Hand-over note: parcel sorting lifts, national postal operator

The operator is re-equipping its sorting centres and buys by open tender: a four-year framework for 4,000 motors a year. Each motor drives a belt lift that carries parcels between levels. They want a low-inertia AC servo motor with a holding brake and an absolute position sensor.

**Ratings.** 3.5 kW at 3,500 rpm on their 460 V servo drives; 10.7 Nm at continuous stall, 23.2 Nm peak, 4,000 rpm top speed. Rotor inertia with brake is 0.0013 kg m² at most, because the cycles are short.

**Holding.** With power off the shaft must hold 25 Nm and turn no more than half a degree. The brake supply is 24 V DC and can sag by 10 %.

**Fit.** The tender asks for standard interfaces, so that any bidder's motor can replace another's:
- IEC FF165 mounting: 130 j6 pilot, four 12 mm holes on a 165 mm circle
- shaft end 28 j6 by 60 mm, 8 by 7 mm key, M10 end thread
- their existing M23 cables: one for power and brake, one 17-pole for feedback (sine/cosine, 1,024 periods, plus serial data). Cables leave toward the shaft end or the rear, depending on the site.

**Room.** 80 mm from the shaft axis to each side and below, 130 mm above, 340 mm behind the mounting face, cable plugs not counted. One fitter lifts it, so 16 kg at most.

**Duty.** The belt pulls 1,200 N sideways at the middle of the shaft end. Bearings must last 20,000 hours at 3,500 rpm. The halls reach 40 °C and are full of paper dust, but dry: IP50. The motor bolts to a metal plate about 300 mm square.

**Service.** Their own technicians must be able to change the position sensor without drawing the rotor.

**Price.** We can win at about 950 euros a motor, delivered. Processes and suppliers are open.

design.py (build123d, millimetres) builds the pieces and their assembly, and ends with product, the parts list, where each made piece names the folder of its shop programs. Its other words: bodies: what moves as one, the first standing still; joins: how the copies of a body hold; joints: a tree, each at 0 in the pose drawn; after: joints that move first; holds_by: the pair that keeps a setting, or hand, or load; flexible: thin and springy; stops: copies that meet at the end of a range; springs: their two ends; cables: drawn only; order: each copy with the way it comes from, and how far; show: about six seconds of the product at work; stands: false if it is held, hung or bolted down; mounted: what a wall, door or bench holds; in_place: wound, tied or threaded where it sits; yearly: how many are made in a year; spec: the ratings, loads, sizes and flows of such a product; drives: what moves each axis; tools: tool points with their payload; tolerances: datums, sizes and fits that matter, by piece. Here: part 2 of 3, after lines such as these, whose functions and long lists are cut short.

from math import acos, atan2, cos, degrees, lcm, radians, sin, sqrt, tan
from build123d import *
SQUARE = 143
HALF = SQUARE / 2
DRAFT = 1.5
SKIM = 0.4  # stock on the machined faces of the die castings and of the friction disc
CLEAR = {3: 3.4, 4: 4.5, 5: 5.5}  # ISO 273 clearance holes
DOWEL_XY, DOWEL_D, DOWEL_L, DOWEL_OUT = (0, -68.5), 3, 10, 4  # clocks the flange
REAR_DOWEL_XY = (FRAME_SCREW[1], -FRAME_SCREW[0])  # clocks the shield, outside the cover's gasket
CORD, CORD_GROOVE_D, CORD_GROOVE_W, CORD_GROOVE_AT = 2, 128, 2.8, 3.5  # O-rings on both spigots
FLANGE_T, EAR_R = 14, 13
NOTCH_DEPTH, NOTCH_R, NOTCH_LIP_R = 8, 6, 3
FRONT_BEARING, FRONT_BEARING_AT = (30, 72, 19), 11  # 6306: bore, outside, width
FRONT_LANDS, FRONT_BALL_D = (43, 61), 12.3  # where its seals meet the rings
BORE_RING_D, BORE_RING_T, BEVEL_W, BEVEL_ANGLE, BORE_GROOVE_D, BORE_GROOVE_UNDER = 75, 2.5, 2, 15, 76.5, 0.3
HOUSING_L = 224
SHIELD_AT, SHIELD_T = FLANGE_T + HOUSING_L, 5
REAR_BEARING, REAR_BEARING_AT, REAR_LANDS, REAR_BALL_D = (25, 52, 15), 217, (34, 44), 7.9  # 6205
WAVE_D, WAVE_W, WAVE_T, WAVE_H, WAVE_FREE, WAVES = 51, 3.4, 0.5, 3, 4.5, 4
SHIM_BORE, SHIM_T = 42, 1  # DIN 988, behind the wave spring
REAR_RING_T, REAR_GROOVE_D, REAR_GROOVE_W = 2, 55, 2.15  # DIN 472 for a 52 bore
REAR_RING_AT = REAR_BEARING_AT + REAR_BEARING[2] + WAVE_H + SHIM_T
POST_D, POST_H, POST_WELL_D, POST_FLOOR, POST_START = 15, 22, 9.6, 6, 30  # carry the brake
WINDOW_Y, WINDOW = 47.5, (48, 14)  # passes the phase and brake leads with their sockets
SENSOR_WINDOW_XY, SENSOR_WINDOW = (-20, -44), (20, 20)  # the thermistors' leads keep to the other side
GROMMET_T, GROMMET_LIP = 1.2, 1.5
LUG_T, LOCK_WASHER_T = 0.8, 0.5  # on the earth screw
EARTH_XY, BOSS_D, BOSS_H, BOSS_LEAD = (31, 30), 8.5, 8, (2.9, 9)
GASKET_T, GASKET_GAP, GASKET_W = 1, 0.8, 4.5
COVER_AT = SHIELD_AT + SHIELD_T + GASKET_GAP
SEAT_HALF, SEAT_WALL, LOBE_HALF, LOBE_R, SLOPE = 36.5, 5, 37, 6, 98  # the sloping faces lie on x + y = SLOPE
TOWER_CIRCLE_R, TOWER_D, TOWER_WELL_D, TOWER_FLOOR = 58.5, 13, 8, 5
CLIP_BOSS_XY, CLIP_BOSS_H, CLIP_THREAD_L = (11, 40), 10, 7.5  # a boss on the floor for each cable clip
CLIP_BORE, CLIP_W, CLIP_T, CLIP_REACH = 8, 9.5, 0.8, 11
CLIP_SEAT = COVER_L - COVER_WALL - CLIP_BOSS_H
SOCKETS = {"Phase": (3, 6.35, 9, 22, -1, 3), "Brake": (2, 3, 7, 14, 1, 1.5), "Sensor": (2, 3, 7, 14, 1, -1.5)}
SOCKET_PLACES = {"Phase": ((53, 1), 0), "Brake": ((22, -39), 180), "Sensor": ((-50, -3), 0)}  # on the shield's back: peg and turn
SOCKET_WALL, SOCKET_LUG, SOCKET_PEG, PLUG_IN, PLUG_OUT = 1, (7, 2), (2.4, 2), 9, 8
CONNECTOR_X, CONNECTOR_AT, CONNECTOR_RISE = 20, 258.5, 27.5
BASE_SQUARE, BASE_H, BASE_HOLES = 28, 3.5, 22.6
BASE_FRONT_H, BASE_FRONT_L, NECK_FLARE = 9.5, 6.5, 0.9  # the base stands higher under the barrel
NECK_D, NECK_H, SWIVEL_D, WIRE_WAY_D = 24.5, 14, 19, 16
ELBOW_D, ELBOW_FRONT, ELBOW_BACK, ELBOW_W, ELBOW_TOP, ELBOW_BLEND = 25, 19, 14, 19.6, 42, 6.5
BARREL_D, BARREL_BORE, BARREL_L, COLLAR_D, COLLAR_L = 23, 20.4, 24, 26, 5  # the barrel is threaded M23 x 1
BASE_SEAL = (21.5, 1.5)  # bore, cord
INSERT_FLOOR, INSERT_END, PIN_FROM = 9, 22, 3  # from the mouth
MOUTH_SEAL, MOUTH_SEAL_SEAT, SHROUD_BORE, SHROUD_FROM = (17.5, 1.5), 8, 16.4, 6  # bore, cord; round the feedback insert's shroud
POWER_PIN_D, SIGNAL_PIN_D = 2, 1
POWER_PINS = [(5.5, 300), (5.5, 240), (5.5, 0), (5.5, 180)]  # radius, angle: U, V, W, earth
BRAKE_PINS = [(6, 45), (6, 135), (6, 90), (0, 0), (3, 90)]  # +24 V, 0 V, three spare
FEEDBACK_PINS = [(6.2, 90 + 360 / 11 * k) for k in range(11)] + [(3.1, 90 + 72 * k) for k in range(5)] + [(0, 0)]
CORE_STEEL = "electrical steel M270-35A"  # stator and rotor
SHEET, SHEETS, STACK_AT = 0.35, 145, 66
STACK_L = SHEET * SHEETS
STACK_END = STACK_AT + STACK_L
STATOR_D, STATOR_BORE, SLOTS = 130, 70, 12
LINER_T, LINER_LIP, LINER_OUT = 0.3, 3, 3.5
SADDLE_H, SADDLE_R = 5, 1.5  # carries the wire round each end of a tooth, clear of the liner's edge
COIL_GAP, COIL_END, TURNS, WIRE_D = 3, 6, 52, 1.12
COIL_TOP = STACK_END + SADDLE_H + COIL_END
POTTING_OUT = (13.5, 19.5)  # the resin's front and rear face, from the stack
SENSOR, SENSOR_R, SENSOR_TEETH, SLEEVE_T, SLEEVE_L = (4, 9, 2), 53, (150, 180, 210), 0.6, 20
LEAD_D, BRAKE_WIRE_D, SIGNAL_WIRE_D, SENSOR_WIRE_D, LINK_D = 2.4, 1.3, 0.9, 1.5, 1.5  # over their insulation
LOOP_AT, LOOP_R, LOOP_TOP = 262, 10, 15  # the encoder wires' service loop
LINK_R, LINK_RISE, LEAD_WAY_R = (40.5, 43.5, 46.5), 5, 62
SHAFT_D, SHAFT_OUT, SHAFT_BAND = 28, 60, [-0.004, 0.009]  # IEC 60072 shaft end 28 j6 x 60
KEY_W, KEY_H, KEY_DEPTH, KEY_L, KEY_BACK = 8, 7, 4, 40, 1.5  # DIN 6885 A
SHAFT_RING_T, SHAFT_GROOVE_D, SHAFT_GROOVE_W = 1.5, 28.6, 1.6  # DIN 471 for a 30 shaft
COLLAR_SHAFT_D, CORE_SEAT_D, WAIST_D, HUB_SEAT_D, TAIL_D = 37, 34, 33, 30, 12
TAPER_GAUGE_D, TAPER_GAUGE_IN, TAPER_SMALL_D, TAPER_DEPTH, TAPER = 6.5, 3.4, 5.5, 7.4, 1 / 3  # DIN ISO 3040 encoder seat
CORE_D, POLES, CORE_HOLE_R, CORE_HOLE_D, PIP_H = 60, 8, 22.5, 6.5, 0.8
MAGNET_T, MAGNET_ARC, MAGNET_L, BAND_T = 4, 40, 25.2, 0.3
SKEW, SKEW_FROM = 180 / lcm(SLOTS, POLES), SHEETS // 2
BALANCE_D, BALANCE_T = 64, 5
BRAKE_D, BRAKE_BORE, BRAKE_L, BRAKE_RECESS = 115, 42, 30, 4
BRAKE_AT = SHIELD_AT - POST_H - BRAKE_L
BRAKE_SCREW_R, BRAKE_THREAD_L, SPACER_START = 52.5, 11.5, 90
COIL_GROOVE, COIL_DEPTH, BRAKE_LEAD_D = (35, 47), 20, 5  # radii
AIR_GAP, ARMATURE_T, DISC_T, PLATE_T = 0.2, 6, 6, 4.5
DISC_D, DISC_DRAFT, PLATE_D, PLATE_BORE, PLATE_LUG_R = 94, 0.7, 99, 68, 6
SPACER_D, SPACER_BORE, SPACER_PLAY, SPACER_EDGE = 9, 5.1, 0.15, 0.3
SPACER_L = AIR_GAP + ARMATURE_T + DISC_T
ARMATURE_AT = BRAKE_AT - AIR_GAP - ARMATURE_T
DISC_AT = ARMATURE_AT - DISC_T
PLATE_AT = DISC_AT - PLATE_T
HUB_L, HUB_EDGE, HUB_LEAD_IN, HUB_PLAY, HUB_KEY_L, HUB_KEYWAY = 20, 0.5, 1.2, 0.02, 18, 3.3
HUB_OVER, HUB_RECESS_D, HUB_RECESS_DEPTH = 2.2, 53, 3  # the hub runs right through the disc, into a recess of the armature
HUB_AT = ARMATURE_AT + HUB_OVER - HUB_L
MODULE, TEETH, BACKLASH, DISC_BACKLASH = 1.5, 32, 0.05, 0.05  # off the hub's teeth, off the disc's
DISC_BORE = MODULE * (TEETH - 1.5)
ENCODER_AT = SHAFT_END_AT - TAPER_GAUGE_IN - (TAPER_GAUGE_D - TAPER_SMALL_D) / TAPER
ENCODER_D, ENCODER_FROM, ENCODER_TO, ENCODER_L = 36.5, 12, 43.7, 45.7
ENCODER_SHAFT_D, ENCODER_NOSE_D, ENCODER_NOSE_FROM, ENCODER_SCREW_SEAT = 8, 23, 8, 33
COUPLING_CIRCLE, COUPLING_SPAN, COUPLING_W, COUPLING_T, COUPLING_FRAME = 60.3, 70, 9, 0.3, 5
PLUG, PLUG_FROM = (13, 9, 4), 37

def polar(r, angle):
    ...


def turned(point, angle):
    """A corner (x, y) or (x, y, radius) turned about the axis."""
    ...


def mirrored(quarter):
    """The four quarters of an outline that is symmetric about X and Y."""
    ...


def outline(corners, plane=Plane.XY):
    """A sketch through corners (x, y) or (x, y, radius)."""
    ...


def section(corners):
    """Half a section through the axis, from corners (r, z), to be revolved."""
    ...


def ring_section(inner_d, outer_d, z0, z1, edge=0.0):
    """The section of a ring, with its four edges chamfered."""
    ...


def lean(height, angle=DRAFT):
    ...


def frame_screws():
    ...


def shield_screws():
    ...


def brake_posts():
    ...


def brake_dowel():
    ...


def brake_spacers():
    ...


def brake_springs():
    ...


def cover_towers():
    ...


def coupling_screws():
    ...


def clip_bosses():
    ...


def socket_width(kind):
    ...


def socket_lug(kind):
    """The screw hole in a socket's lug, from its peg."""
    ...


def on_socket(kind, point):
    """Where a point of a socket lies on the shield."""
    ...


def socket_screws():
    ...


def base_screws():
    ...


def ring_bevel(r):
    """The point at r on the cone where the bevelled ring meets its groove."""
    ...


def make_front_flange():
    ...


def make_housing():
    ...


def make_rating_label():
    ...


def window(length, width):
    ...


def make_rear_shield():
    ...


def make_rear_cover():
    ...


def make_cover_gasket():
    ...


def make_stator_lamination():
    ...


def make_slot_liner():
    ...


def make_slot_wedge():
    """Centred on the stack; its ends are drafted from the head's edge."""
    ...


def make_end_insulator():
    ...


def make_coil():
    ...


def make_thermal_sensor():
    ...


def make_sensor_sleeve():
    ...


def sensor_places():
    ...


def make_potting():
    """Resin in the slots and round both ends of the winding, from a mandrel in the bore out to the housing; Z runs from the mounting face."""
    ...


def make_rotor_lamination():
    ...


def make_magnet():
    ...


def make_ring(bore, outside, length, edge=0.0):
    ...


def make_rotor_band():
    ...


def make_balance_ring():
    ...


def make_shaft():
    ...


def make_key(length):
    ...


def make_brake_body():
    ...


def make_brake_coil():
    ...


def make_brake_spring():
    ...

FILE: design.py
def armature_blank(notch):
    with BuildPart() as blank:
        with BuildSketch() as plate:
            Circle(BRAKE_D / 2)
            with PolarLocations(BRAKE_SCREW_R + notch / 2, 3, SPACER_START):
                SlotCenterToCenter(notch, notch, mode=Mode.SUBTRACT)
            fillet(plate.vertices().filter_by(lambda v: abs(Vector(v).length - BRAKE_D / 2) < 1e-4 and abs(v.Y) > 1), 1)
            Circle(BRAKE_BORE / 2, mode=Mode.SUBTRACT)
        extrude(amount=ARMATURE_T)
    return blank.part


def make_armature():
    with BuildPart() as armature:
        add(armature_blank(SPACER_D + SPACER_PLAY))
        Hole(HUB_RECESS_D / 2, HUB_RECESS_DEPTH)
    return armature.part


def make_counter_plate():
    with BuildPart() as counter:
        with BuildSketch() as plate:
            Circle(PLATE_D / 2)
            with PolarLocations(BRAKE_SCREW_R - PLATE_LUG_R, 3, SPACER_START):
                SlotCenterToCenter(2 * PLATE_LUG_R, 2 * PLATE_LUG_R)
            fillet(plate.vertices().filter_by(lambda v: abs(Vector(v).length - PLATE_D / 2) < 1e-4 and abs(v.Y) > 1), 3)
            Circle(PLATE_BORE / 2, mode=Mode.SUBTRACT)
            with Locations(*brake_spacers()):
                Circle(CLEAR[5] / 2, mode=Mode.SUBTRACT)
        extrude(amount=PLATE_T)
    return counter.part


def make_brake_spacer():
    return make_ring(SPACER_BORE, SPACER_D, SPACER_L, SPACER_EDGE)


def spline_teeth(root, tip, thinner):
    """Involute teeth of 20 degrees between two radii, so much thinner than half a pitch."""
    pitch = MODULE * TEETH / 2
    base = pitch * cos(radians(20))
    roll = lambda r: tan(acos(base / max(r, base))) - acos(base / max(r, base))
    half = lambda r: 90 / TEETH + degrees(roll(pitch) - roll(r) - thinner / 2 / pitch)
    with BuildSketch() as teeth:
        with BuildLine():
            for k in range(TEETH):
                middle, step = 360 / TEETH * k, 360 / TEETH
                for side in (-1, 1):
                    ThreePointArc(*[polar(r, middle + side * half(r)) for r in (root, pitch, tip)])
                ThreePointArc(polar(tip, middle - half(tip)), polar(tip, middle), polar(tip, middle + half(tip)))
                ThreePointArc(polar(root, middle + half(root)), polar(root, middle + step / 2), polar(root, middle + step - half(root)))
        make_face()
    return teeth.sketch


def make_brake_hub():
    pitch = MODULE * TEETH / 2
    with BuildPart() as hub:
        extrude(spline_teeth(pitch - 1.25 * MODULE, pitch + MODULE, BACKLASH), amount=HUB_L)
        revolve(ring_section(HUB_SEAT_D + HUB_PLAY, BRAKE_D, 0, HUB_L, HUB_EDGE), Axis.Z, mode=Mode.INTERSECT)
        revolve(ring_section(HUB_SEAT_D / 2, 2 * (pitch + MODULE) + HUB_PLAY, 0, HUB_L, HUB_LEAD_IN), Axis.Z, mode=Mode.INTERSECT)
        Box(HUB_SEAT_D / 2 + HUB_KEYWAY, KEY_W, HUB_L, align=(Align.MIN, Align.CENTER, Align.MIN), mode=Mode.SUBTRACT)
    return hub.part


def disc_pressing():
    """Rim and bore are drafted both ways from the middle."""
    bore, rim, half = DISC_BORE / 2 - SKIM, DISC_D / 2, DISC_T / 2 + SKIM
    slope = lean(half, DISC_DRAFT)
    with BuildPart() as pressing:
        revolve(section([(bore + slope, -SKIM), (rim - slope, -SKIM), (rim, DISC_T / 2), (rim - slope, DISC_T + SKIM), (bore + slope, DISC_T + SKIM), (bore, DISC_T / 2)]), Axis.Z)
    return pressing.part


def disc_teeth():
    return spline_teeth(DISC_BORE / 2, MODULE * (TEETH / 2 + 1.2), -DISC_BACKLASH)


def make_friction_disc():
    """Faced on both sides, since its thickness sets the air gap; the teeth are broached."""
    with BuildPart() as disc:
        add(disc_pressing())
        Box(BRAKE_D, BRAKE_D, DISC_T, align=(Align.CENTER, Align.CENTER, Align.MIN), mode=Mode.INTERSECT)
        extrude(disc_teeth(), amount=DISC_T, mode=Mode.SUBTRACT)
    return disc.part


# ================================================================ standard parts
def make_screw(d, length):
    """ISO 4762 socket cap screw."""
    head, socket = {3: (5.5, 2.5), 4: (7, 3), 5: (8.5, 4)}[d]
    with BuildPart() as screw:
        revolve(section([(0, -length), (0.38 * d, -length), (d / 2, 0.12 * d - length), (d / 2, 0), (head / 2, 0), (head / 2, 0.9 * d), (head / 2 - 0.08 * d, d), (0, d)]), Axis.Z)
        with BuildSketch(Plane.XY.offset(d)):
            RegularPolygon(socket / 2, 6, major_radius=False)
        extrude(amount=-0.55 * d, mode=Mode.SUBTRACT)
    return screw.part


def make_dowel(d, length):
    with BuildPart() as dowel:
        Cylinder(d / 2, length, align=(Align.CENTER, Align.CENTER, Align.MIN))
        chamfer(dowel.edges().filter_by(GeomType.CIRCLE), 0.3)
    return dowel.part


def make_o_ring(bore, cord):
    with BuildPart() as ring:
        Torus((bore + cord) / 2, cord / 2)
    return ring.part


def make_bearing_ring(size, lands, ball, outer):
    """The inner or the outer ring of a deep-groove ball bearing, with its raceway."""
    bore, outside, width = size
    with BuildPart() as ring:
        revolve(ring_section(*((lands[1], outside) if outer else (bore, lands[0])), 0, width, 0.6), Axis.Z)
        with Locations((0, 0, width / 2)):
            Torus(sum(lands) / 4, ball / 2, mode=Mode.SUBTRACT)
    return ring.part


def make_bearing_seals(size, lands, ball):
    """Both seals, with the room between them that balls and cage sweep."""
    with BuildPart() as seals:
        revolve(ring_section(lands[0] + 0.1, lands[1], 0.8, size[2] - 0.8), Axis.Z)
        with Locations((0, 0, size[2] / 2)):
            Torus(sum(lands) / 4, ball / 2 - 0.02)
    return seals.part


def bore_circlip(groove_d, thickness, beam, eye):
    """DIN 472, with its gap toward X."""
    r = groove_d / 2
    with BuildPart() as ring:
        with BuildSketch():
            Circle(r)
            with Locations((1.2, 0)):
                Circle(r - beam, mode=Mode.SUBTRACT)
            with Locations(polar(r - 1.4 - eye, 17), polar(r - 1.4 - eye, -17)):
                Circle(eye)
                Circle(eye - 1.7, mode=Mode.SUBTRACT)
            add(outline([(0, 0), polar(2 * r, -12), polar(2 * r, 12)]), mode=Mode.SUBTRACT)
        extrude(amount=thickness)
    return ring.part


def make_bore_ring():
    """72 x 2.5, bevelled on its front face; Z runs from the mounting face."""
    inner, outer = ring_bevel(BORE_RING_D / 2 - BEVEL_W), ring_bevel(BORE_GROOVE_D / 2)
    with BuildPart() as ring:
        with Locations((0, 0, inner[1])):
            add(bore_circlip(BORE_RING_D, BORE_RING_T, 5.2, 3.2))
        revolve(section([inner, (outer[0], inner[1]), outer]), Axis.Z, mode=Mode.SUBTRACT)
    return ring.part


def make_rear_ring():
    """DIN 472 52 x 2."""
    return bore_circlip(REAR_GROOVE_D, REAR_RING_T, 3.5, 2.7)


def make_shaft_ring():
    """DIN 471 30 x 1.5, with its gap toward X."""
    r = SHAFT_GROOVE_D / 2
    with BuildPart() as ring:
        with BuildSketch():
            with Locations((-0.7, 0)):
                Circle(r + 2.8)
            with Locations(polar(r + 2.7, 13), polar(r + 2.7, -13)):
                Circle(2.3)
                Circle(1, mode=Mode.SUBTRACT)
            Circle(r, mode=Mode.SUBTRACT)
            add(outline([(0, 0), polar(2 * r, -6), polar(2 * r, 6)]), mode=Mode.SUBTRACT)
        extrude(amount=SHAFT_RING_T)
    return ring.part


def make_wave_spring():
    """Drawn 0.3 higher than its room, so that it presses; free, it stands WAVE_FREE high."""
    rise = (WAVE_H + 0.3 - WAVE_T) / 2
    crest = lambda r: Edge.make_spline([Vector(*polar(r, a), rise * (1 - cos(radians(WAVES * a)))) for a in range(0, 360, 15)], periodic=True)
    with BuildPart() as spring:
        add(Solid.extrude(Face.make_surface_from_curves(crest(WAVE_D / 2 - WAVE_W), crest(WAVE_D / 2)), (0, 0, WAVE_T)))
    return spring.part


def make_lock_washer():
    """DIN 6798 A for M4, pressed flat."""
    with BuildPart() as washer:
        with BuildSketch():
            Circle(4)
            Circle(4.3 / 2, mode=Mode.SUBTRACT)
            with PolarLocations(4, 11):
                Rectangle(2, 0.4, mode=Mode.SUBTRACT)
        extrude(amount=LOCK_WASHER_T)
    return washer.part


def make_grommet(opening):
    """An edge strip of U section, laid round a window of the shield."""
    with BuildPart() as grommet:
        with BuildSketch(Plane.XY.offset(-SKIM - GROMMET_T), Plane.XY.offset(SHIELD_T)):
            add(window(*[size + 2 * GROMMET_LIP for size in opening]))
        extrude(amount=GROMMET_T)
        with BuildSketch(Plane.XY.offset(SHIELD_T)):
            add(window(*opening))
        extrude(amount=-SHIELD_T - SKIM, taper=2 * DRAFT)
        extrude(window(*[size - 2 * GROMMET_T for size in opening]), amount=2 * SHIELD_T, both=True, mode=Mode.SUBTRACT)
    return grommet.part


def make_cable_clip():
    """A P-clip that hangs under z = 0, with its screw on Z and the wires along Y."""
    r = CLIP_BORE / 2 + CLIP_T
    with BuildPart() as clip:
        with BuildSketch(Plane.XZ):
            with Locations((-CLIP_W / 2, 0)):
                Rectangle(CLIP_REACH + CLIP_W / 2 - 1, 2 * CLIP_T, align=(Align.MIN, Align.MAX))
            with Locations((CLIP_REACH, -r)):
                Circle(r)
                Circle(CLIP_BORE / 2, mode=Mode.SUBTRACT)
        extrude(amount=CLIP_W / 2, both=True)
        Hole(4.3 / 2)
    return clip.part


def plug_nose(kind, play=0.0):
    """The keyed section of a plug, and of the room for it in its socket."""
    _, _, height, _, _, key = SOCKETS[kind]
    x, low, high = socket_width(kind) / 2 - SOCKET_WALL + play, SOCKET_WALL - play, height - SOCKET_WALL + play
    return [(-x, low), (x, low), (x, high), (key + 0.5 - play, high), (key + 0.5 - play, high - 1), (key - 0.5 + play, high - 1), (key - 0.5 + play, high), (-x, high)]


def make_socket(kind):
    """Lies on z = 0 with its peg on Z and its mouth toward Y. The crimp contacts are not drawn"""
    _, _, height, length, *_ = SOCKETS[kind]
    lug, (lug_w, lug_t) = socket_lug(kind), SOCKET_LUG
    with BuildPart() as socket:
        Box(socket_width(kind), length, height, align=(Align.CENTER, Align.CENTER, Align.MIN))
        with BuildSketch():
            with Locations((lug[0] / 2, 0)):
                SlotCenterToCenter(abs(lug[0]), lug_w)
        extrude(amount=lug_t)
        Cylinder(SOCKET_PEG[0] / 2, SOCKET_PEG[1], align=(Align.CENTER, Align.CENTER, Align.MAX))
        with Locations(lug):
            Hole(3.2 / 2)
        extrude(outline(plug_nose(kind, -0.01), Plane.XZ.offset(-length / 2)), amount=PLUG_IN, mode=Mode.SUBTRACT)
    return socket.part


def make_plug(kind):
    """Drawn where it sits in its socket."""
    _, _, height, length, *_ = SOCKETS[kind]
    with BuildPart() as plug:
        with Locations((0, length / 2, height / 2)):
            Box(socket_width(kind), PLUG_OUT, height - SOCKET_WALL, align=(Align.CENTER, Align.MIN, Align.CENTER))
        extrude(outline(plug_nose(kind), Plane.XZ.offset(-length / 2)), amount=PLUG_IN - 0.5)
    return plug.part


def make_earth_lug():
    with BuildPart() as lug:
        with BuildSketch():
            Circle(4)
            Rectangle(3.6, 9, align=(Align.CENTER, Align.MIN))
            Circle(4.3 / 2, mode=Mode.SUBTRACT)
        extrude(amount=LUG_T)
        with BuildSketch(Plane.XZ.offset(-7)):
            with Locations((0, 2.2)):
                Circle(2)
        extrude(amount=-6)
    return lug.part


# ================================================================ encoder: Z runs from the tip of its taper
def make_encoder_shaft():
    r, tip = ENCODER_SHAFT_D / 2, TAPER_SMALL_D / 2
    with BuildPart() as shaft:
        revolve(section([(2.1, 0), (tip, 0), (r, (ENCODER_SHAFT_D - TAPER_SMALL_D) / TAPER), (r, ENCODER_SCREW_SEAT), (2.1, ENCODER_SCREW_SEAT)]), Axis.Z)
    return shaft.part


def make_encoder_case():
    r, nose, bore = ENCODER_D / 2, ENCODER_NOSE_D / 2, ENCODER_SHAFT_D / 2 + 0.05
    with BuildPart() as case:
        revolve(section([(bore, ENCODER_NOSE_FROM), (nose, ENCODER_NOSE_FROM), (nose, ENCODER_FROM), (r, ENCODER_FROM), (r, ENCODER_TO, 1), (bore, ENCODER_TO)]), Axis.Z)
        extrude(outline(plug_corners(-0.01), Plane.XZ.offset(-r)), amount=PLUG[1] - 2, mode=Mode.SUBTRACT)
    return case.part


def plug_corners(play):
    """The keyed section of the encoder's plug and socket."""
    x, low, high = PLUG[0] / 2 + play, PLUG_FROM - play, PLUG_FROM + PLUG[2] + play
    return [(-x, low), (x, low), (x, high - 1), (x - 1, high), (1 - x, high), (-x, high - 1)]


def make_encoder_plug():
    with BuildPart() as plug:
        extrude(outline(plug_corners(0), Plane.XZ.offset(-ENCODER_D / 2 - 2)), amount=PLUG[1])
    return plug.part


def make_encoder_cap():
    with BuildPart() as cap:
        with BuildSketch(Plane.XY.offset(ENCODER_TO)):
            RectangleRounded(20, 26, 2)
        extrude(amount=ENCODER_L - ENCODER_TO)
        with Locations((0, 0, ENCODER_TO)):
            Cylinder(ENCODER_SHAFT_D / 2 + 0.05, 4, align=(Align.CENTER, Align.CENTER, Align.MAX))
    return cap.part


def make_encoder_coupling():
    t, low, seat = COUPLING_T, COUPLING_FRAME, SHIELD_AT + SHIELD_T - ENCODER_AT
    reach, w = ENCODER_D / 2 + 1, COUPLING_W / 2
    with BuildPart() as coupling:
        with BuildSketch(Plane.XY.offset(low)):
            add(outline(mirrored([(reach, w, 0), (reach - 4, w, 2), (w, reach - 4, 2), (w, reach, 0)])))
            RectangleRounded(23, 23, 4, rotation=45, mode=Mode.SUBTRACT)
        extrude(amount=t)
        for s in (1, -1):
            arm = [(reach - t, low), (reach, low), (reach, seat), (COUPLING_SPAN / 2, seat), (COUPLING_SPAN / 2, seat + t), (reach - t, seat + t)]
            extrude(outline([(s * x, z) for x, z in arm], Plane.XZ), amount=w, both=True)
            foot = [(reach - t, low), (reach, low), (reach, ENCODER_FROM), (reach - 7, ENCODER_FROM), (reach - 7, ENCODER_FROM - t), (reach - t, ENCODER_FROM - t)]
            extrude(outline([(s * y, z) for y, z in foot], Plane.YZ), amount=w, both=True)
        with BuildSketch(Plane.XY.offset(seat)):
            with PolarLocations(COUPLING_SPAN / 2, 2):
                SlotCenterToCenter(COUPLING_SPAN - COUPLING_CIRCLE, 3.2)
        extrude(amount=t, mode=Mode.SUBTRACT)
    return coupling.part


# ================================================================ connectors: Z is the swivel's axis, the mouth looks toward -Y
def mouth_plane(depth=0.0):
    """Square to the barrel, so far inside its mouth, with Z pointing inward."""
    return Plane((0, depth - ELBOW_FRONT - BARREL_L, CONNECTOR_RISE), x_dir=(1, 0, 0), z_dir=(0, 1, 0))


def swivel_profile(play):
    r = SWIVEL_D / 2 - play
    return [(0, 4), (r + 0.8, 4), (r + 0.8, 6), (r, 6), (r, NECK_H), (0, NECK_H)]


def make_connector_base():
    bore, cord = BASE_SEAL
    with BuildPart() as base:
        with BuildSketch():
            RectangleRounded(BASE_SQUARE, BASE_SQUARE, 2.7)
        extrude(amount=BASE_H)
        chamfer(base.edges().group_by(Axis.Z)[-1], 0.3)
        with BuildSketch():
            with Locations((0, (BASE_FRONT_L - BASE_SQUARE) / 2)):
                RectangleRounded(BASE_SQUARE, BASE_FRONT_L, 2.7)
        extrude(amount=BASE_FRONT_H)
        revolve(section([(0, BASE_H), (NECK_D / 2 + NECK_FLARE, BASE_H), (NECK_D / 2, BASE_H + 6), (NECK_D / 2, NECK_H), (0, NECK_H)]), Axis.Z)
        revolve(section(swivel_profile(0)), Axis.Z, mode=Mode.SUBTRACT)
        revolve(ring_section(bore - 0.5, bore + 2 * cord + 0.7, 0, 0.8 * cord), Axis.Z, mode=Mode.SUBTRACT)
        Hole(WIRE_WAY_D / 2)
        with Locations(*base_screws()):
            Hole(3.2 / 2)
    return base.part


def make_connector_elbow():
    low, wall = NECK_H + 2, (ELBOW_W - WIRE_WAY_D) / 2
    with BuildPart() as elbow:
        with BuildSketch(mouth_plane(BARREL_L)):
            Circle(ELBOW_D / 2)
        with BuildSketch(mouth_plane(BARREL_L + ELBOW_BLEND)) as flank:
            with Locations((0, CONNECTOR_RISE - (low + ELBOW_TOP) / 2)):
                SlotOverall(ELBOW_TOP - low, ELBOW_W, rotation=90)
        loft(ruled=True)
        extrude(flank.sketch, amount=ELBOW_FRONT + ELBOW_BACK - ELBOW_BLEND)
        # behind the swivel's axis the flanks run straight down
        with Locations((0, 0, low)):
            Box(ELBOW_W, ELBOW_BACK, ELBOW_W / 2, align=(Align.CENTER, Align.MIN, Align.MIN))
        fillet(elbow.faces().sort_by(Axis.Y)[-1].edges().filter_by(lambda e: e.center().Z > low + 1), 3)
        revolve(section(swivel_profile(0.03)[:-1] + [(NECK_D / 2 - 0.5, NECK_H), (NECK_D / 2 - 0.5, low), (ELBOW_W / 2 - 0.3, low + 5), (0, low + 5)]), Axis.Z)
        # the way for the wires
        Cylinder(WIRE_WAY_D / 2, CONNECTOR_RISE, align=(Align.CENTER, Align.CENTER, Align.MIN), mode=Mode.SUBTRACT)
        with BuildSketch(mouth_plane(BARREL_L)):
            Circle(WIRE_WAY_D / 2 + 0.2)
        extrude(amount=ELBOW_FRONT + ELBOW_BACK - 3 * wall, mode=Mode.SUBTRACT)
    return elbow.part


def make_connector_barrel():
    """Z runs from the mouth inward."""
    r, collar = BARREL_D / 2, BARREL_L - COLLAR_L
    with BuildPart() as barrel:
        revolve(section([(BARREL_BORE / 2, 0), (r - 0.4, 0), (r, 0.4), (r, collar - 2), (r - 0.6, collar - 2), (r - 0.6, collar), (COLLAR_D / 2 - 0.6, collar),
                         (COLLAR_D / 2, collar + 0.6), (COLLAR_D / 2, BARREL_L - 0.4), (COLLAR_D / 2 - 0.4, BARREL_L), (BARREL_BORE / 2 - 1, BARREL_L),
                         (BARREL_BORE / 2 - 1, BARREL_L - 2), (BARREL_BORE / 2, BARREL_L - 2)]), Axis.Z)
        # three flats for the plug's quick lock
        with BuildSketch():
            with PolarLocations(r + 0.4, 3, 30):
                Rectangle(2, BARREL_D)
        extrude(amount=collar - 2, mode=Mode.SUBTRACT)
    return barrel.part


def pin_places(pins):
    return [polar(*pin) for pin in pins]


def make_insert(pins, sleeve=False):
    """Z runs from the barrel's mouth inward; pins are (diameter, places)."""
    with BuildPart() as insert:
        with Locations((0, 0, INSERT_FLOOR)):
            Cylinder(BARREL_BORE / 2, INSERT_END - INSERT_FLOOR, align=(Align.CENTER, Align.CENTER, Align.MIN))
        if sleeve:
            revolve(section([(BARREL_BORE / 2 - 1.2, INSERT_FLOOR), (BARREL_BORE / 2 - 1.2, -0.6), (BARREL_D / 2 - 0.6, -0.6), (BARREL_D / 2 - 0.6, 0),
                             (BARREL_BORE / 2, 0), (BARREL_BORE / 2, INSERT_FLOOR)]), Axis.Z)
        else:
            neck = BARREL_BORE / 2 - 0.8 * MOUTH_SEAL[1]
            revolve(section([(SHROUD_BORE / 2, INSERT_FLOOR), (SHROUD_BORE / 2, SHROUD_FROM), (neck, SHROUD_FROM), (neck, MOUTH_SEAL_SEAT),
                             (BARREL_BORE / 2, MOUTH_SEAL_SEAT), (BARREL_BORE / 2, INSERT_FLOOR)]), Axis.Z)
        # the key that clocks the plug
        with Locations((0, -SHROUD_BORE / 2, INSERT_FLOOR)):
            Box(2, 1.8 if sleeve else 1.2, INSERT_FLOOR - (PIN_FROM if sleeve else SHROUD_FROM), align=(Align.CENTER, Align.CENTER, Align.MAX))
        for d, places in pins:
            with Locations(*pin_places(places)):
                Hole(d / 2)
    return insert.part


def make_pin(d):
    with BuildPart() as pin:
        revolve(section([(0, PIN_FROM), (d / 2, PIN_FROM, 0.4 * d), (d / 2, BARREL_L - 1), (0, BARREL_L - 1)]), Axis.Z)
    return pin.part


# ================================================================ assembly
def station(z, angle=0.0, xy=(0, 0), flip=False):
    """A place in the motor, so far behind the mounting face; flip turns the piece to face the shaft end."""
    motor = Location(Plane((0, 0, HALF), x_dir=(-1, 0, 0), z_dir=(0, 1, 0)))
    return motor * Pos(*xy, z) * Rot(0, 0, angle) * Rot(180 if flip else 0, 0, 0)


CONNECTORS = [Pos(side * CONNECTOR_X, CONNECTOR_AT, SQUARE) for side in (-1, 1)]  # power, feedback
POWER_MOUTH, FEEDBACK_MOUTH = [place * mouth_plane().location for place in CONNECTORS]
SHIELD_BACK, CLIP_AT = SHIELD_AT + SHIELD_T, COVER_AT + CLIP_SEAT
ON_SHIELD = {kind: station(SHIELD_BACK, angle, xy) for kind, (xy, angle) in SOCKET_PLACES.items()}
CORD_AT = CORD_GROOVE_AT + CORD_GROOVE_W / 2
MAGNET_ROWS = ((STACK_AT, 0), (STACK_END - MAGNET_L, SKEW))

if __name__ == "__main__":
    stator_sheet, liner, wedge, insulator, coil = make_stator_lamination(), make_slot_liner(), make_slot_wedge(), make_end_insulator(), make_coil()
    sensor, sleeve = make_thermal_sensor(), make_sensor_sleeve()
    rotor_sheet, magnet, balance_ring, shaft_ring = make_rotor_lamination(), make_magnet(), make_balance_ring(), make_shaft_ring()
    spring, spacer, dowel, body_seal, base_seal = make_brake_spring(), make_brake_spacer(), make_dowel(DOWEL_D, DOWEL_L), make_o_ring(CORD_GROOVE_D, CORD), make_o_ring(*BASE_SEAL)
    m5x25, m5x20, m5x16, m4x14, m4x8, m3x14, m3x8, m3x5 = (make_screw(*size) for size in ((5, 25), (5, 20), (5, 16), (4, 14), (4, 8), (3, 14), (3, 8), (3, 5)))
    base, elbow, barrel, clip = make_connector_base(), make_connector_elbow(), make_connector_barrel(), make_cable_clip()
    power_pin, signal_pin = make_pin(POWER_PIN_D), make_pin(SIGNAL_PIN_D)
    assembly = Compound(children=[
        station(FLANGE_T) * make_housing(),  # Housing-1
        station(0) * make_front_flange(),  # Front flange-1
        station(SHIELD_AT) * make_rear_shield(),  # Rear shield-1
        station(SHIELD_AT, xy=(0, WINDOW_Y)) * make_grommet(WINDOW),  # Grommet-1
        station(SHIELD_AT, xy=SENSOR_WINDOW_XY) * make_grommet(SENSOR_WINDOW),  # Sensor grommet-1
        station(COVER_AT) * make_rear_cover(),  # Rear cover-1
        station(SHIELD_BACK - (GASKET_T - GASKET_GAP) / 2) * make_cover_gasket(),  # Cover gasket-1
        station(FLANGE_T + HOUSING_L / 2, xy=(HALF, 0)) * Rot(0, 90, 0) * make_rating_label(),  # Rating label-1
        *[station(z) * body_seal for z in (FLANGE_T + CORD_AT, SHIELD_AT - CORD_AT)],  # Body O-ring
        *[station(z, xy=xy) * dowel for z, xy in ((FLANGE_T - DOWEL_OUT, DOWEL_XY), (SHIELD_AT + DOWEL_OUT - DOWEL_L, REAR_DOWEL_XY))],  # Dowel
        station(BRAKE_AT + BRAKE_L + DOWEL_OUT - DOWEL_L, xy=brake_dowel()) * dowel,  # Dowel-3
        *[station(NOTCH_DEPTH, xy=xy, flip=True) * m5x20 for xy in frame_screws()],  # Flange screw
        *[station(SHIELD_BACK, xy=xy) * m5x16 for xy in shield_screws()],  # Shield screw
        *[station(COVER_AT + TOWER_FLOOR, xy=xy) * m4x14 for xy in cover_towers()],  # Cover screw
        *[station(STACK_AT + SHEET * k) * stator_sheet for k in range(SHEETS)],  # Stator lamination
        *[station(STACK_AT - LINER_OUT, 360 / SLOTS * k) * liner for k in range(SLOTS)],  # Slot liner
        *[station(STACK_AT + STACK_L / 2, 360 / SLOTS * (k + 0.5)) * wedge for k in range(SLOTS)],  # Slot wedge
        *[place * insulator for place in (station(STACK_AT, flip=True), station(STACK_END))],  # End insulator
        *[station(STACK_AT + STACK_L / 2, 360 / SLOTS * k) * coil for k in range(SLOTS)],  # Coil
        *[station(0) * place * sensor for place in sensor_places()],  # Thermal sensor
        *[station(0) * place * sleeve for place in sensor_places()],  # Sensor sleeve
        station(0) * make_potting(),  # Potting-1
        station(0) * make_shaft(),  # Shaft-1
        station(KEY_BACK + KEY_L / 2 - SHAFT_OUT, xy=(SHAFT_D / 2 - KEY_DEPTH, 0)) * make_key(KEY_L),  # Output key-1
        *[station(STACK_AT + SHEET * k, SKEW * (k >= SKEW_FROM)) * rotor_sheet for k in range(SHEETS)],  # Rotor lamination
        *[station(z, 360 / POLES * k + skew - MAGNET_ARC / 2) * magnet for z, skew in MAGNET_ROWS for k in range(POLES)],  # Magnet
        station(STACK_AT) * make_rotor_band(),  # Rotor band-1
        *[station(z) * balance_ring for z in (STACK_AT - BALANCE_T, STACK_END)],  # Balance ring
        station(FRONT_BEARING_AT) * make_bearing_ring(FRONT_BEARING, FRONT_LANDS, FRONT_BALL_D, outer=False),  # Front bearing inner ring-1
        station(FRONT_BEARING_AT) * make_bearing_ring(FRONT_BEARING, FRONT_LANDS, FRONT_BALL_D, outer=True),  # Front bearing outer ring-1
        station(FRONT_BEARING_AT) * make_bearing_seals(FRONT_BEARING, FRONT_LANDS, FRONT_BALL_D),  # Front bearing seals-1
        station(0, 135) * make_bore_ring(),  # Bore ring-1
        *[station(z, -40) * shaft_ring for z in (FRONT_BEARING_AT - SHAFT_RING_T, HUB_AT + HUB_L)],  # Shaft ring
        station(REAR_BEARING_AT) * make_bearing_ring(REAR_BEARING, REAR_LANDS, REAR_BALL_D, outer=False),  # Rear bearing inner ring-1
        station(REAR_BEARING_AT) * make_bearing_ring(REAR_BEARING, REAR_LANDS, REAR_BALL_D, outer=True),  # Rear bearing outer ring-1
        station(REAR_BEARING_AT) * make_bearing_seals(REAR_BEARING, REAR_LANDS, REAR_BALL_D),  # Rear bearing seals-1
        station(REAR_BEARING_AT + REAR_BEARING[2] - 0.15) * make_wave_spring(),  # Wave spring-1
        station(REAR_RING_AT - SHIM_T) * make_ring(SHIM_BORE, REAR_BEARING[1] - 0.2, SHIM_T),  # Spring shim-1
        station(REAR_RING_AT, 45) * make_rear_ring(),  # Rear ring-1
        station(BRAKE_AT) * make_brake_body(),  # Brake body-1
        station(BRAKE_AT + 1) * make_brake_coil(),  # Brake coil-1
        *[station(BRAKE_AT - AIR_GAP, xy=xy) * spring for xy in brake_springs()],  # Brake spring

        station(ARMATURE_AT) * make_armature(),  # Armature-1
        station(DISC_AT) * make_friction_disc(),  # Friction disc-1
        station(PLATE_AT) * make_counter_plate(),  # Counter plate-1
        *[station(DISC_AT, xy=xy) * spacer for xy in brake_spacers()],  # Brake spacer
        *[station(PLATE_AT, xy=xy, flip=True) * m5x25 for xy in brake_spacers()],  # Plate screw
        *[station(SHIELD_AT - POST_H + POST_FLOOR, xy=xy) * make_screw(5, 14) for xy in brake_posts()],  # Brake screw
        station(HUB_AT) * make_brake_hub(),  # Brake hub-1
        station(HUB_AT + HUB_L / 2, xy=(HUB_SEAT_D / 2 - KEY_DEPTH, 0)) * make_key(HUB_KEY_L),  # Hub key-1
        station(ENCODER_AT) * make_encoder_case(),  # Encoder case-1
        station(ENCODER_AT) * make_encoder_shaft(),  # Encoder shaft-1
        station(ENCODER_AT) * make_encoder_coupling(),  # Encoder coupling-1
        station(ENCODER_AT) * make_encoder_cap(),  # Encoder cap-1
        station(ENCODER_AT) * make_encoder_plug(),  # Encoder plug-1
        station(ENCODER_AT + ENCODER_SCREW_SEAT) * make_screw(4, 40),  # Encoder screw-1
        *[station(SHIELD_BACK + COUPLING_T, xy=xy) * m3x5 for xy in coupling_screws()],  # Coupling screw
        station(SHIELD_BACK, 180, EARTH_XY) * make_earth_lug(),  # Earth lug-1
        station(SHIELD_BACK + LUG_T, xy=EARTH_XY) * make_lock_washer(),  # Earth washer-1
        station(SHIELD_BACK + LUG_T + LOCK_WASHER_T, xy=EARTH_XY) * m4x8,  # Earth screw-1
        ON_SHIELD["Phase"] * make_socket("Phase"),  # Phase socket-1
        ON_SHIELD["Phase"] * make_plug("Phase"),  # Phase plug-1
        ON_SHIELD["Brake"] * make_socket("Brake"),  # Brake socket-1
        ON_SHIELD["Brake"] * make_plug("Brake"),  # Brake plug-1
        ON_SHIELD["Sensor"] * make_socket("Sensor"),  # Sensor socket-1
        ON_SHIELD["Sensor"] * make_plug("Sensor"),  # Sensor plug-1
        *[station(SHIELD_BACK + SOCKET_LUG[1], xy=xy) * m3x8 for xy in socket_screws()],  # Socket screw
        *[place * base for place in CONNECTORS],  # Connector base
        *[place * elbow for place in CONNECTORS],  # Connector elbow
        *[place * barrel for place in (POWER_MOUTH, FEEDBACK_MOUTH)],  # Connector barrel
        *[place * Pos(0, 0, 0.4 * BASE_SEAL[1]) * base_seal for place in CONNECTORS],  # Connector O-ring
        *[place * Pos(x, y, BASE_H) * m3x8 for place in CONNECTORS for x, y in base_screws() if y > 0],  # Connector screw
        *[place * Pos(x, y, BASE_FRONT_H) * m3x14 for place in CONNECTORS for x, y in base_screws() if y < 0],  # Front connector screw
        *[station(CLIP_AT, angle, xy) * clip for angle, xy in zip((0, 180), clip_bosses())],  # Cable clip
        *[station(CLIP_AT - 2 * CLIP_T, xy=xy, flip=True) * m4x8 for xy in clip_bosses()],  # Clip screw
        POWER_MOUTH * make_insert([(POWER_PIN_D, POWER_PINS), (SIGNAL_PIN_D, BRAKE_PINS)], sleeve=True),  # Power insert-1
        FEEDBACK_MOUTH * make_insert([(SIGNAL_PIN_D, FEEDBACK_PINS)]),  # Feedback insert-1
        FEEDBACK_MOUTH * Pos(0, 0, MOUTH_SEAL_SEAT - MOUTH_SEAL[1] / 2) * make_o_ring(*MOUTH_SEAL),  # Mouth seal-1
        *[POWER_MOUTH * Pos(*xy) * power_pin for xy in pin_places(POWER_PINS)],  # Power pin
        *[mouth * Pos(*xy) * signal_pin for mouth, pins in ((POWER_MOUTH, BRAKE_PINS), (FEEDBACK_MOUTH, FEEDBACK_PINS)) for xy in pin_places(pins)],  # Signal pin
    ])


# ================================================================ product
FRONT, REAR, UP, DOWN, KEY_SIDE = [0, -1, 0], [0, 1, 0], [0, 0, 1], [0, 0, -1], [-1, 0, 0]


def copies(name, count, first=1):
    return [f"{name}-{k}" for k in range(first, first + count)]


def made(folder, material, finish):
    return {"folder": folder, "material": material, "finish": finish}


def bought(name, material, finish, grams, **more):
    return {"bought": name, "material": material, "finish": finish, "grams": grams, **more}


def put(names, way, travel):
    return {"put": [names] if isinstance(names, str) else names, "from": way, "travel": travel}


def held_thickness(r, thickness, band):
    """The tolerance between the two faces of a ring, gauged at radius r."""
    return {"datums": [[r, 0, 0]], "features": [{"at": [r, 0, thickness], "place": band}]}


def held_diameters(*fits):
    """The bands of a piece's round fits, each as (diameter as drawn, z, band)."""
    return {"features": [{"at": [-d / 2, 0, z], "size": band} for d, z, band in fits]}


def sleeved(sensor, sleeve, tooth):
    """A thermistor is pushed into its sleeve, and both are laid on their coil."""
    x, y = polar(1, tooth + 90)
    return [{"group": f"thermistor at {tooth}", "steps": [put(sleeve, REAR, 10), put(sensor, [-x, 0, y], 16)]}, put(f"@thermistor at {tooth}", REAR, 10)]


def point(x, y, z):
    """A point of the motor in the product's frame."""
    return [-x, z, HALF + y]


RISE, FALL, AFT, FORE = (0, 1, 0), (0, -1, 0), (0, 0, 1), (0, 0, -1)  # ways of a wire, in the motor's own frame


def on_frame(x, y, z, way):
    """A point of a wire in the motor, and the way that it runs there."""
    return ["frame", point(x, y, z), [-way[0], way[2], way[1]]]


def half_turn(start, end, way):
    """A wire that leaves start along way, and comes round to end in half a circle."""
    a, b, out = Vector(start), Vector(end), Vector(way)
    return [on_frame(*a, way), on_frame(*((a + b) / 2 + out * (b - a).length / 2), tuple((b - a).normalized())), on_frame(*b, tuple(-out))]


def from_pin(side, pin, d):
    """A wire from the back of a pin, round the elbow, down through the port and through the cover's clip; side is 1 for power, -1 for feedback."""
    body, (across, down), bend = "power elbow" if side > 0 else "feedback elbow", polar(*pin), 3.4 * d
    x, y, z = side * CONNECTOR_X - across, HALF + CONNECTOR_RISE - down, CONNECTOR_AT - down
    bunched = 0.45
    clip_x, clip_z = side * (CLIP_BOSS_XY[0] + CLIP_REACH) - bunched * across, CLIP_AT - CLIP_T - CLIP_BORE / 2 - bunched * down
    return [[body, point(x, y, CONNECTOR_AT - ELBOW_FRONT - 1), REAR], [body, point(x, y, z - bend), REAR], [body, point(x, y - bend, z), DOWN],
            on_frame(x, HALF - SEAT_WALL - 3, z, FALL), *[on_frame(clip_x, CLIP_BOSS_XY[1] + end * CLIP_W / 2, clip_z, FALL) for end in (1, -1)]]


def pole(kind, k, plug=False):
    """Where wire k meets the back of a socket, or of its plug."""
    poles, pitch, height, length, *_ = SOCKETS[kind]
    return *on_socket(kind, (pitch * (k - (poles - 1) / 2), length / 2 + PLUG_OUT if plug else -length / 2)), SHIELD_BACK + height / 2


def into_plug(kind, k, x, z):
    """Down beside the encoder at x, back up over the socket at z, and round into its plug: slack to hold the cover aside."""
    end, back = pole(kind, k, plug=True), pole(kind, k)[1]
    return [on_frame(x, 12, z, FALL), *half_turn((x, back + 4, z), (end[0], back + 4, z), FALL), *half_turn((*end[:2], z), end, RISE)]


def through_window(x, y, z, way):
    """A wire that runs along way at z behind the shield, and turns into a window at x, y."""
    bend = z - SHIELD_BACK
    return [on_frame(x - way[0] * bend, y - way[1] * bend, z, way), on_frame(x, y, SHIELD_BACK, FORE), on_frame(x, y, SHIELD_AT - 2, FORE)]


def along_bore(angle):
    """Forward between the brake and the housing."""
    return [on_frame(*polar(LEAD_WAY_R, angle), z, FORE) for z in (BRAKE_AT + BRAKE_L, PLATE_AT - 8)]


def coil_end(r, angle, way, rise=0.0):
    return on_frame(*polar(r, angle), COIL_TOP + rise, (0, 0, way))


def round_axis(r, angle, z, way):
    """A point of a wire that runs round the motor's axis."""
    return on_frame(*polar(r, angle), z, (*polar(1, angle + 90 * way), 0))


def coil_link(r, start, end):
    """A sleeved link over the rear coil ends, from one angle to another."""
    way = 1 if end > start else -1
    bend = way * degrees(LINK_RISE / r)
    over = [round_axis(r, angle, COIL_TOP + LINK_RISE, way) for angle in (start + bend, (start + end) / 2, end - bend)]
    return [coil_end(r, start, 1), *over, coil_end(r, end, -1)]


def wire(d, colour, through):
    return {"d": d, "finish": f"{colour} plastic", "through": through}


def phase_wiring():
    """Each phase: pin to plug, socket to its first coil, three links, and the star point."""
    wires, low, high = [], SHIELD_BACK + 7.5, SHIELD_BACK + 21
    for pin, k, tooth, r, colour in zip(POWER_PINS, (1, 0, 2), (90, 60, 120), (LINK_R[1], LINK_R[0], LINK_R[2]), ("brown", "black", "blue")):
        socket, lane, x = pole("Phase", k), 27.5 - 3 * k, 20 - 4 * k
        wires += [wire(LEAD_D, colour, from_pin(1, pin, LEAD_D) + into_plug("Phase", k, lane, high)),
                  wire(LEAD_D, colour, [*half_turn(socket, (lane, socket[1], low), FALL), on_frame(lane, 10, low, RISE), *through_window(x, WINDOW_Y + 2, low, RISE),
                                        *along_bore(degrees(acos(x / LEAD_WAY_R))), coil_end(r, tooth + 4, -1, POTTING_OUT[1] - SADDLE_H - COIL_END), coil_end(r, tooth + 4, -1)])]
        wires += [wire(LINK_D, colour, coil_link(r, tooth - 90 * n - 4, tooth - 90 * n - 86)) for n in range(3)]
    return wires + [wire(LINK_D, "white", coil_link(r, tooth - 4, tooth + 360 / SLOTS - 6)) for r, tooth in zip(LINK_R[1:], SENSOR_TEETH)]


def earth_wiring():
    (x, y), low, high = EARTH_XY, SHIELD_BACK + 13, SHIELD_BACK + 30
    return [wire(LEAD_D, "green", from_pin(1, POWER_PINS[3], LEAD_D) + [
        on_frame(x - 2, 12, high, FALL), *half_turn((x - 2, -44, high), (x - 2, -44, low), FALL), on_frame(x, -8, low, RISE), on_frame(x, y - 13, SHIELD_BACK + 2.2, RISE)])]


def brake_wiring():
    wires, high, coil = [], SHIELD_BACK + 15, sum(COIL_GROOVE) / 2
    for pin, k, x, colour in zip(BRAKE_PINS, (1, 0), (-1, 1), ("red", "white")):
        socket, plug = pole("Brake", k), pole("Brake", k, plug=True)
        wires += [wire(BRAKE_WIRE_D, colour, from_pin(1, pin, BRAKE_WIRE_D) + [on_frame(plug[0], 12, high, FALL), *half_turn((*plug[:2], high), plug, FALL)]),
                  wire(BRAKE_WIRE_D, colour, [on_frame(*socket, RISE), on_frame(socket[0], 14, socket[2], RISE), *through_window(6 + x, WINDOW_Y - 2, SHIELD_BACK + 4.5, RISE),
                                              on_frame(x, coil, BRAKE_AT + BRAKE_L + 1, FORE), on_frame(x, coil, BRAKE_AT + COIL_DEPTH, FORE)])]
    return wires


def encoder_wiring():
    """Down beside the encoder and up again, then over its case into the plug."""
    front, rear, plug_at = LOOP_AT - LOOP_R, LOOP_AT + LOOP_R, ENCODER_AT + PLUG_FROM + PLUG[2] / 2
    return [wire(SIGNAL_WIRE_D, "grey", from_pin(-1, FEEDBACK_PINS[pin - 1], SIGNAL_WIRE_D) + [
        on_frame(x - 25, LOOP_TOP, rear, FALL), *half_turn((x - 25, -LOOP_TOP, rear), (x - 25, -LOOP_TOP, front), FALL), on_frame(x - 25, LOOP_TOP, front, RISE),
        on_frame(x - 11, 30 - x, front, (1, 0, 0)), on_frame(x, 30 - x, LOOP_AT + 1, AFT), on_frame(x, ENCODER_D / 2 + 2, plug_at, FALL)])
        for pin, x in zip((1, 2, 3, 4, 5, 6, 11, 12), [1.25 * (k - 3.5) for k in range(8)])]


def sensor_wiring():
    """Pin to plug; socket, own window and the far side of the bore to the three thermistors in series."""
    level, face, slant = COIL_TOP + SLEEVE_T + SENSOR[2] / 2, STACK_END + POTTING_OUT[1] + SENSOR_WIRE_D / 2, (*polar(1, -45), 0)
    first, last = SENSOR_TEETH[0], SENSOR_TEETH[-1]

    def beside(tooth, along, way):
        return on_frame(*turned((SENSOR_R, along), tooth), level, (*polar(1, tooth + 90 * way), 0))

    ends = [[coil_end(SENSOR_R, last + 24, -1, face - COIL_TOP), beside(last, SLEEVE_L / 2, -1), beside(last, SENSOR[1] / 2, -1)],
            [*[round_axis(SENSOR_R + 2, angle, face + 4, -1) for angle in (last + 20, last - 20, first - 12)], coil_end(SENSOR_R, first - 20, -1, LINK_RISE + 2.5),
             beside(first, -SLEEVE_L / 2, 1), beside(first, -SENSOR[1] / 2, 1)]]
    wires = [wire(SENSOR_WIRE_D, "yellow", [beside(a, SENSOR[1] / 2, 1), beside(a, SLEEVE_L / 2, 1), round_axis(SENSOR_R + 1.5, (a + b) / 2, level + 0.3, 1),
                                            beside(b, -SLEEVE_L / 2, 1), beside(b, -SENSOR[1] / 2, 1)]) for a, b in zip(SENSOR_TEETH, SENSOR_TEETH[1:])]
    for k, (pin, end) in enumerate(zip((13, 14), ends)):
        x, y = SENSOR_WINDOW_XY[0] + 2 * k - 1, SENSOR_WINDOW_XY[1] + 2 * k - 1
        wires += [wire(SENSOR_WIRE_D, "yellow", from_pin(-1, FEEDBACK_PINS[pin - 1], SENSOR_WIRE_D) + into_plug("Sensor", k, -32 - 2 * k, SHIELD_BACK + 16)),
                  wire(SENSOR_WIRE_D, "yellow", [on_frame(*pole("Sensor", k), FALL), *through_window(x, y, SHIELD_BACK + 6, slant), *along_bore(244 + 2 * k), *end])]
    return wires


BLACK = "#24211f paint"
STATOR_SHEETS, ROTOR_SHEETS = copies("Stator lamination", SHEETS), copies("Rotor lamination", SHEETS)
POWER_CONTACTS = copies("Power pin", len(POWER_PINS)) + copies("Signal pin", len(BRAKE_PINS))
FEEDBACK_CONTACTS = copies("Signal pin", len(FEEDBACK_PINS), len(BRAKE_PINS) + 1)
ENCODER = "optical absolute encoder, single-turn, 1024 sin/cos, 7 to 12 V, 36.5 mm, taper shaft"
RECEPTACLE = "M23 angled receptacle with friction swivel, 630 V 30 A"
SENSORS, SLEEVES = copies("Thermal sensor", len(SENSOR_TEETH)), copies("Sensor sleeve", len(SENSOR_TEETH))
BEARING_6306, BEARING_6205 = [f"ball bearing {size}-2RS C3, FKM seals, polyurea grease for 150 C" for size in (6306, 6205)]

product = {
    "name": "AC servo motor, 3.5 kW, with brake",
    "yearly": 4000,
    "pieces": {
        "Housing": made("housing", "aluminium 6063-T6", BLACK),
        "Front flange": made("front_flange", "aluminium A380", "aluminium"),
        "Rear shield": made("rear_shield", "aluminium A380", BLACK),
        "Rear cover": made("rear_cover", "aluminium A380", BLACK),
        "Cover gasket": made("cover_gasket", "rubber FKM", "black rubber"),
        "Rating label": made("rating_label", "PET", "light grey plastic"),
        "Stator lamination": made("stator_lamination", CORE_STEEL, "steel"),
        "Slot liner": {**made("slot_liner", "polyimide", "#e8dfc0 plastic"), "flexible": True},  # laminate of polyimide film between aramid papers, rated for 180 C
        "Slot wedge": made("slot_wedge", "PPS-GF40", "#c9b48a plastic"),
        "End insulator": made("end_insulator", "PPS-GF40", "#c9b48a plastic"),
        "Shaft": made("shaft", "steel C45", "steel"),
        "Rotor lamination": made("rotor_lamination", CORE_STEEL, "steel"),
        "Balance ring": made("balance_ring", "aluminium 6061-T6", "aluminium"),
        "Brake body": made("brake_body", "mild steel S235", "zinc steel"),
        "Brake spring": made("brake_spring", "spring steel", "steel"),
        "Armature": made("armature", "mild steel S235", "steel"),
        "Friction disc": made("friction_disc", "bakelite", "#4a3b2c plastic"),
        "Counter plate": made("counter_plate", "mild steel S235", "steel"),
        "Brake spacer": made("brake_spacer", "stainless steel 303", "steel"),
        "Brake hub": made("brake_hub", "steel C45", "blackened steel"),
        "Coil": bought(f"enamelled copper wire {WIRE_D} mm, class H, motor winding of {TURNS} turns", "copper", "copper", 72),
        "Brake coil": bought("enamelled copper wire 0.475 mm, brake coil of 740 turns, 24 V 31 W", "copper", "copper", 310),
        "Magnet": bought(f"NdFeB arc magnet N38UH, R34 x R30 x {MAGNET_L}, {MAGNET_ARC} degrees", "steel", "nickel", 17),  # sintered NdFeB, north and south rows in turn
        "Rotor band": bought("glass-fibre banding tape with epoxy, 0.3 mm", "glass fibre", "#b8b27a plastic", 6),
        "Thermal sensor": bought("PTC thermistor 155 C, one of a triplet to DIN 44082, double-insulated leads", "plastic", "white plastic", 0.3),
        "Sensor sleeve": bought("polyimide and aramid insulating sleeve, three layers, 6 kV, 20 long", "polyimide", "#b5651d plastic", 0.2),
        "Potting": bought("epoxy potting resin, class H, 1.2 W/mK", "epoxy", "#3a4a44 plastic", 345),
        "Front bearing inner ring": bought(BEARING_6306, "steel", "steel", 105),
        "Front bearing outer ring": bought(BEARING_6306, "steel", "steel", 165),
        "Front bearing seals": bought(BEARING_6306, "steel", "black plastic", 80),
        "Rear bearing inner ring": bought(BEARING_6205, "steel", "steel", 40),
        "Rear bearing outer ring": bought(BEARING_6205, "steel", "steel", 58),
        "Rear bearing seals": bought(BEARING_6205, "steel", "black plastic", 30),
        "Bore ring": bought("bevelled circlip 72 x 2.5 for a bore, 15 degrees", "spring steel", "blackened steel", 20, flexible=True),
        "Rear ring": bought("circlip DIN 472 52 x 2", "spring steel", "blackened steel", 8, flexible=True),
        "Spring shim": bought("shim ring DIN 988 42 x 52 x 1", "steel", "steel", 6),
        "Shaft ring": bought("circlip DIN 471 30 x 1.5", "spring steel", "blackened steel", 3, flexible=True),
        "Wave spring": bought(f"wave spring 51 x 44 x 0.5 for a 52 bearing, {WAVE_FREE} mm free, 150 N at {WAVE_H} mm", "spring steel", "steel", 2, flexible=True),
        "Output key": bought("parallel key DIN 6885 A 8 x 7 x 40", "steel", "steel", 17),
        "Hub key": bought("parallel key DIN 6885 A 8 x 7 x 18", "steel", "steel", 7),
        "Body O-ring": {"bought": f"ORING {CORD_GROOVE_D}x{CORD}", "material": "rubber FKM"},
        "Connector O-ring": {"bought": "ORING {}x{}".format(*BASE_SEAL), "material": "rubber FKM"},
        "Mouth seal": {"bought": "ORING {}x{}".format(*MOUTH_SEAL), "material": "rubber FKM", "finish": "#8fae6a rubber"},
        "Dowel": {"bought": f"ISO2338 {DOWEL_D}x{DOWEL_L}"},
        "Flange screw": {"bought": "ISO4762 M5x20", "finish": "steel"},
        "Shield screw": {"bought": "ISO4762 M5x16"},
        "Cover screw": {"bought": "ISO4762 M4x14"},
        "Plate screw": {"bought": "ISO4762 M5x25"},
        "Brake screw": {"bought": "ISO4762 M5x14"},
        "Encoder screw": {"bought": "ISO4762 M4x40"},
        "Coupling screw": {"bought": "ISO4762 M3x5"},
        "Connector screw": {"bought": "ISO4762 M3x8", "finish": "steel"},
        "Front connector screw": {"bought": "ISO4762 M3x14", "finish": "steel"},
        "Socket screw": {"bought": "ISO4762 M3x8"},
        "Clip screw": {"bought": "ISO4762 M4x8"},
        "Earth screw": {"bought": "ISO4762 M4x8"},
        "Earth washer": bought("toothed lock washer DIN 6798 A M4", "spring steel", "zinc steel", 0.12),
        "Earth lug": bought("ring terminal M4, 1.5 mm2", "copper", "tin", 1),
        "Grommet": bought("edge grommet strip, U section, for a 5.5 wall, 110 long", "silicone", "black rubber", 1.5),
        "Sensor grommet": bought("edge grommet strip, U section, for a 5.5 wall, 63 long", "silicone", "black rubber", 0.9),
        "Cable clip": bought("cable P-clip 8 mm, heat-stabilised", "PA6", "black plastic", 0.6),
        "Phase socket": bought("keyed socket with mounting lug, 3-way, 6.35 mm pitch, 600 V 20 A, 130 C", "PA6-GF30 V0", "white plastic", 4),
        "Phase plug": bought("keyed plug, 3-way, 6.35 mm pitch, 600 V 20 A, 130 C", "PA6-GF30 V0", "white plastic", 3),
        "Brake socket": bought("keyed socket with mounting lug, 2-way, 3 mm pitch, 600 V 5 A, 130 C, key A", "PA6-GF30 V0", "black plastic", 1),
        "Brake plug": bought("keyed plug, 2-way, 3 mm pitch, 600 V 5 A, 130 C, key A", "PA6-GF30 V0", "black plastic", 0.7),
        "Sensor socket": bought("keyed socket with mounting lug, 2-way, 3 mm pitch, 600 V 5 A, 130 C, key B", "PA6-GF30 V0", "grey plastic", 1),
        "Sensor plug": bought("keyed plug, 2-way, 3 mm pitch, 600 V 5 A, 130 C, key B", "PA6-GF30 V0", "grey plastic", 0.7),
        "Encoder case": bought(ENCODER, "zinc", "zinc", 85),
        "Encoder shaft": bought(ENCODER, "stainless steel", "steel", 10),
        "Encoder coupling": bought(ENCODER, "spring steel", "steel", 2),
        "Encoder cap": bought("dust cap of the encoder", "PA6", "black plastic", 1),
        "Encoder plug": bought("keyed wire-to-board plug, 8-way, 1.25 mm pitch", "PA6", "white plastic", 1),
        "Connector base": bought(RECEPTACLE, "zinc", BLACK, 30),
        "Connector elbow": bought(RECEPTACLE, "zinc", BLACK, 50),
        "Connector barrel": bought(RECEPTACLE, "brass", "chrome", 20),
        "Power insert": bought("M23 insert, 4 + 5 poles", "PA6", "#9c2a22 plastic", 6),
        "Feedback insert": bought("M23 insert, 17 poles", "PA6", "white plastic", 5),
        "Power pin": {"bought": "crimp contact pin 2 mm, 30 A", "material": "brass", "finish": "brass"},
        "Signal pin": {"bought": "crimp contact pin 1 mm, 7 A", "material": "brass", "finish": "brass"},
    },
    "bodies": {
        "frame": ["Housing-1"],
        "rotor": ["Shaft-1", "Output key-1", *ROTOR_SHEETS, *copies("Magnet", 2 * POLES), "Rotor band-1", *copies("Balance ring", 2), *copies("Shaft ring", 2),
                  "Front bearing inner ring-1", "Rear bearing inner ring-1", "Brake hub-1", "Hub key-1", "Encoder shaft-1", "Encoder screw-1",
                  "Friction disc-1"],  # it also floats 0.1 along the hub's teeth when the brake lets go
        "armature": ["Armature-1"],
        "power elbow": ["Connector elbow-1", "Connector barrel-1", "Power insert-1", *POWER_CONTACTS],
        "feedback elbow": ["Connector elbow-2", "Connector barrel-2", "Feedback insert-1", "Mouth seal-1", *FEEDBACK_CONTACTS],
    },
    "joins": [
        # the sheets of both stacks are insulated by their coat, and bonded to each other with dots of adhesive
        *[[a, b, "glue"] for stack in (STATOR_SHEETS, ROTOR_SHEETS) for a, b in zip(stack, stack[1:])],
        # the last four sheets lie over the relief at the shoulder
        *[[sheet, "Housing-1", "press"] for sheet in STATOR_SHEETS[:-4]],  # the housing is shrunk on at 170 C
        *[[piece, "Shaft-1", "press"] for piece in ROTOR_SHEETS + copies("Balance ring", 2)],  # shrunk on warm
        ["Balance ring-1", ROTOR_SHEETS[0], "glue"], ["Balance ring-2", ROTOR_SHEETS[-1], "glue"],
        # the winding is potted in the housing, under vacuum
        ["End insulator-1", STATOR_SHEETS[0], "glue"], ["End insulator-2", STATOR_SHEETS[-1], "glue"],
        *[[piece, "Potting-1", "glue"] for piece in ["Housing-1", *copies("End insulator", 2), *copies("Slot liner", SLOTS), *copies("Coil", SLOTS), *copies("Slot wedge", SLOTS), *SLEEVES]],
        *[[sleeve, f"Coil-{tooth * SLOTS // 360 + 1}", "glue"] for sleeve, tooth in zip(SLEEVES, SENSOR_TEETH)],
        *[[sensor, sleeve, "glue"] for sensor, sleeve in zip(SENSORS, SLEEVES)],
        *[[magnet, ROTOR_SHEETS[SHEETS // 4 * (1 if k < POLES else 3)], "glue"] for k, magnet in enumerate(copies("Magnet", 2 * POLES))],  # to every sheet under it
        *[["Rotor band-1", magnet, "glue"] for magnet in copies("Magnet", 2 * POLES)],
        *[[piece, "Shaft-1", "press"] for piece in ("Front bearing inner ring-1", "Rear bearing inner ring-1", "Output key-1", "Hub key-1")],
        ["Front bearing outer ring-1", "Front flange-1", "glue"],  # with retaining compound, so that it can't creep in its seat
        *[[dowel, "Housing-1", "press"] for dowel in copies("Dowel", 2)], ["Dowel-3", "Brake body-1", "press"],
        ["Brake coil-1", "Brake body-1", "glue"], ["Rating label-1", "Housing-1", "glue"],
        ["Encoder cap-1", "Encoder case-1", "press"], ["Encoder plug-1", "Encoder case-1", "press"],  # the plug has a friction latch
        *[[f"{kind} plug-1", f"{kind} socket-1", "press"] for kind in SOCKETS],  # so have these
        ["Power insert-1", "Connector barrel-1", "press"], ["Feedback insert-1", "Connector barrel-2", "press"], ["Mouth seal-1", "Connector barrel-2", "press"],  # the inserts clip in
        *[[pin, "Power insert-1", "press"] for pin in POWER_CONTACTS], *[[pin, "Feedback insert-1", "press"] for pin in FEEDBACK_CONTACTS],  # so do the pins
    ],
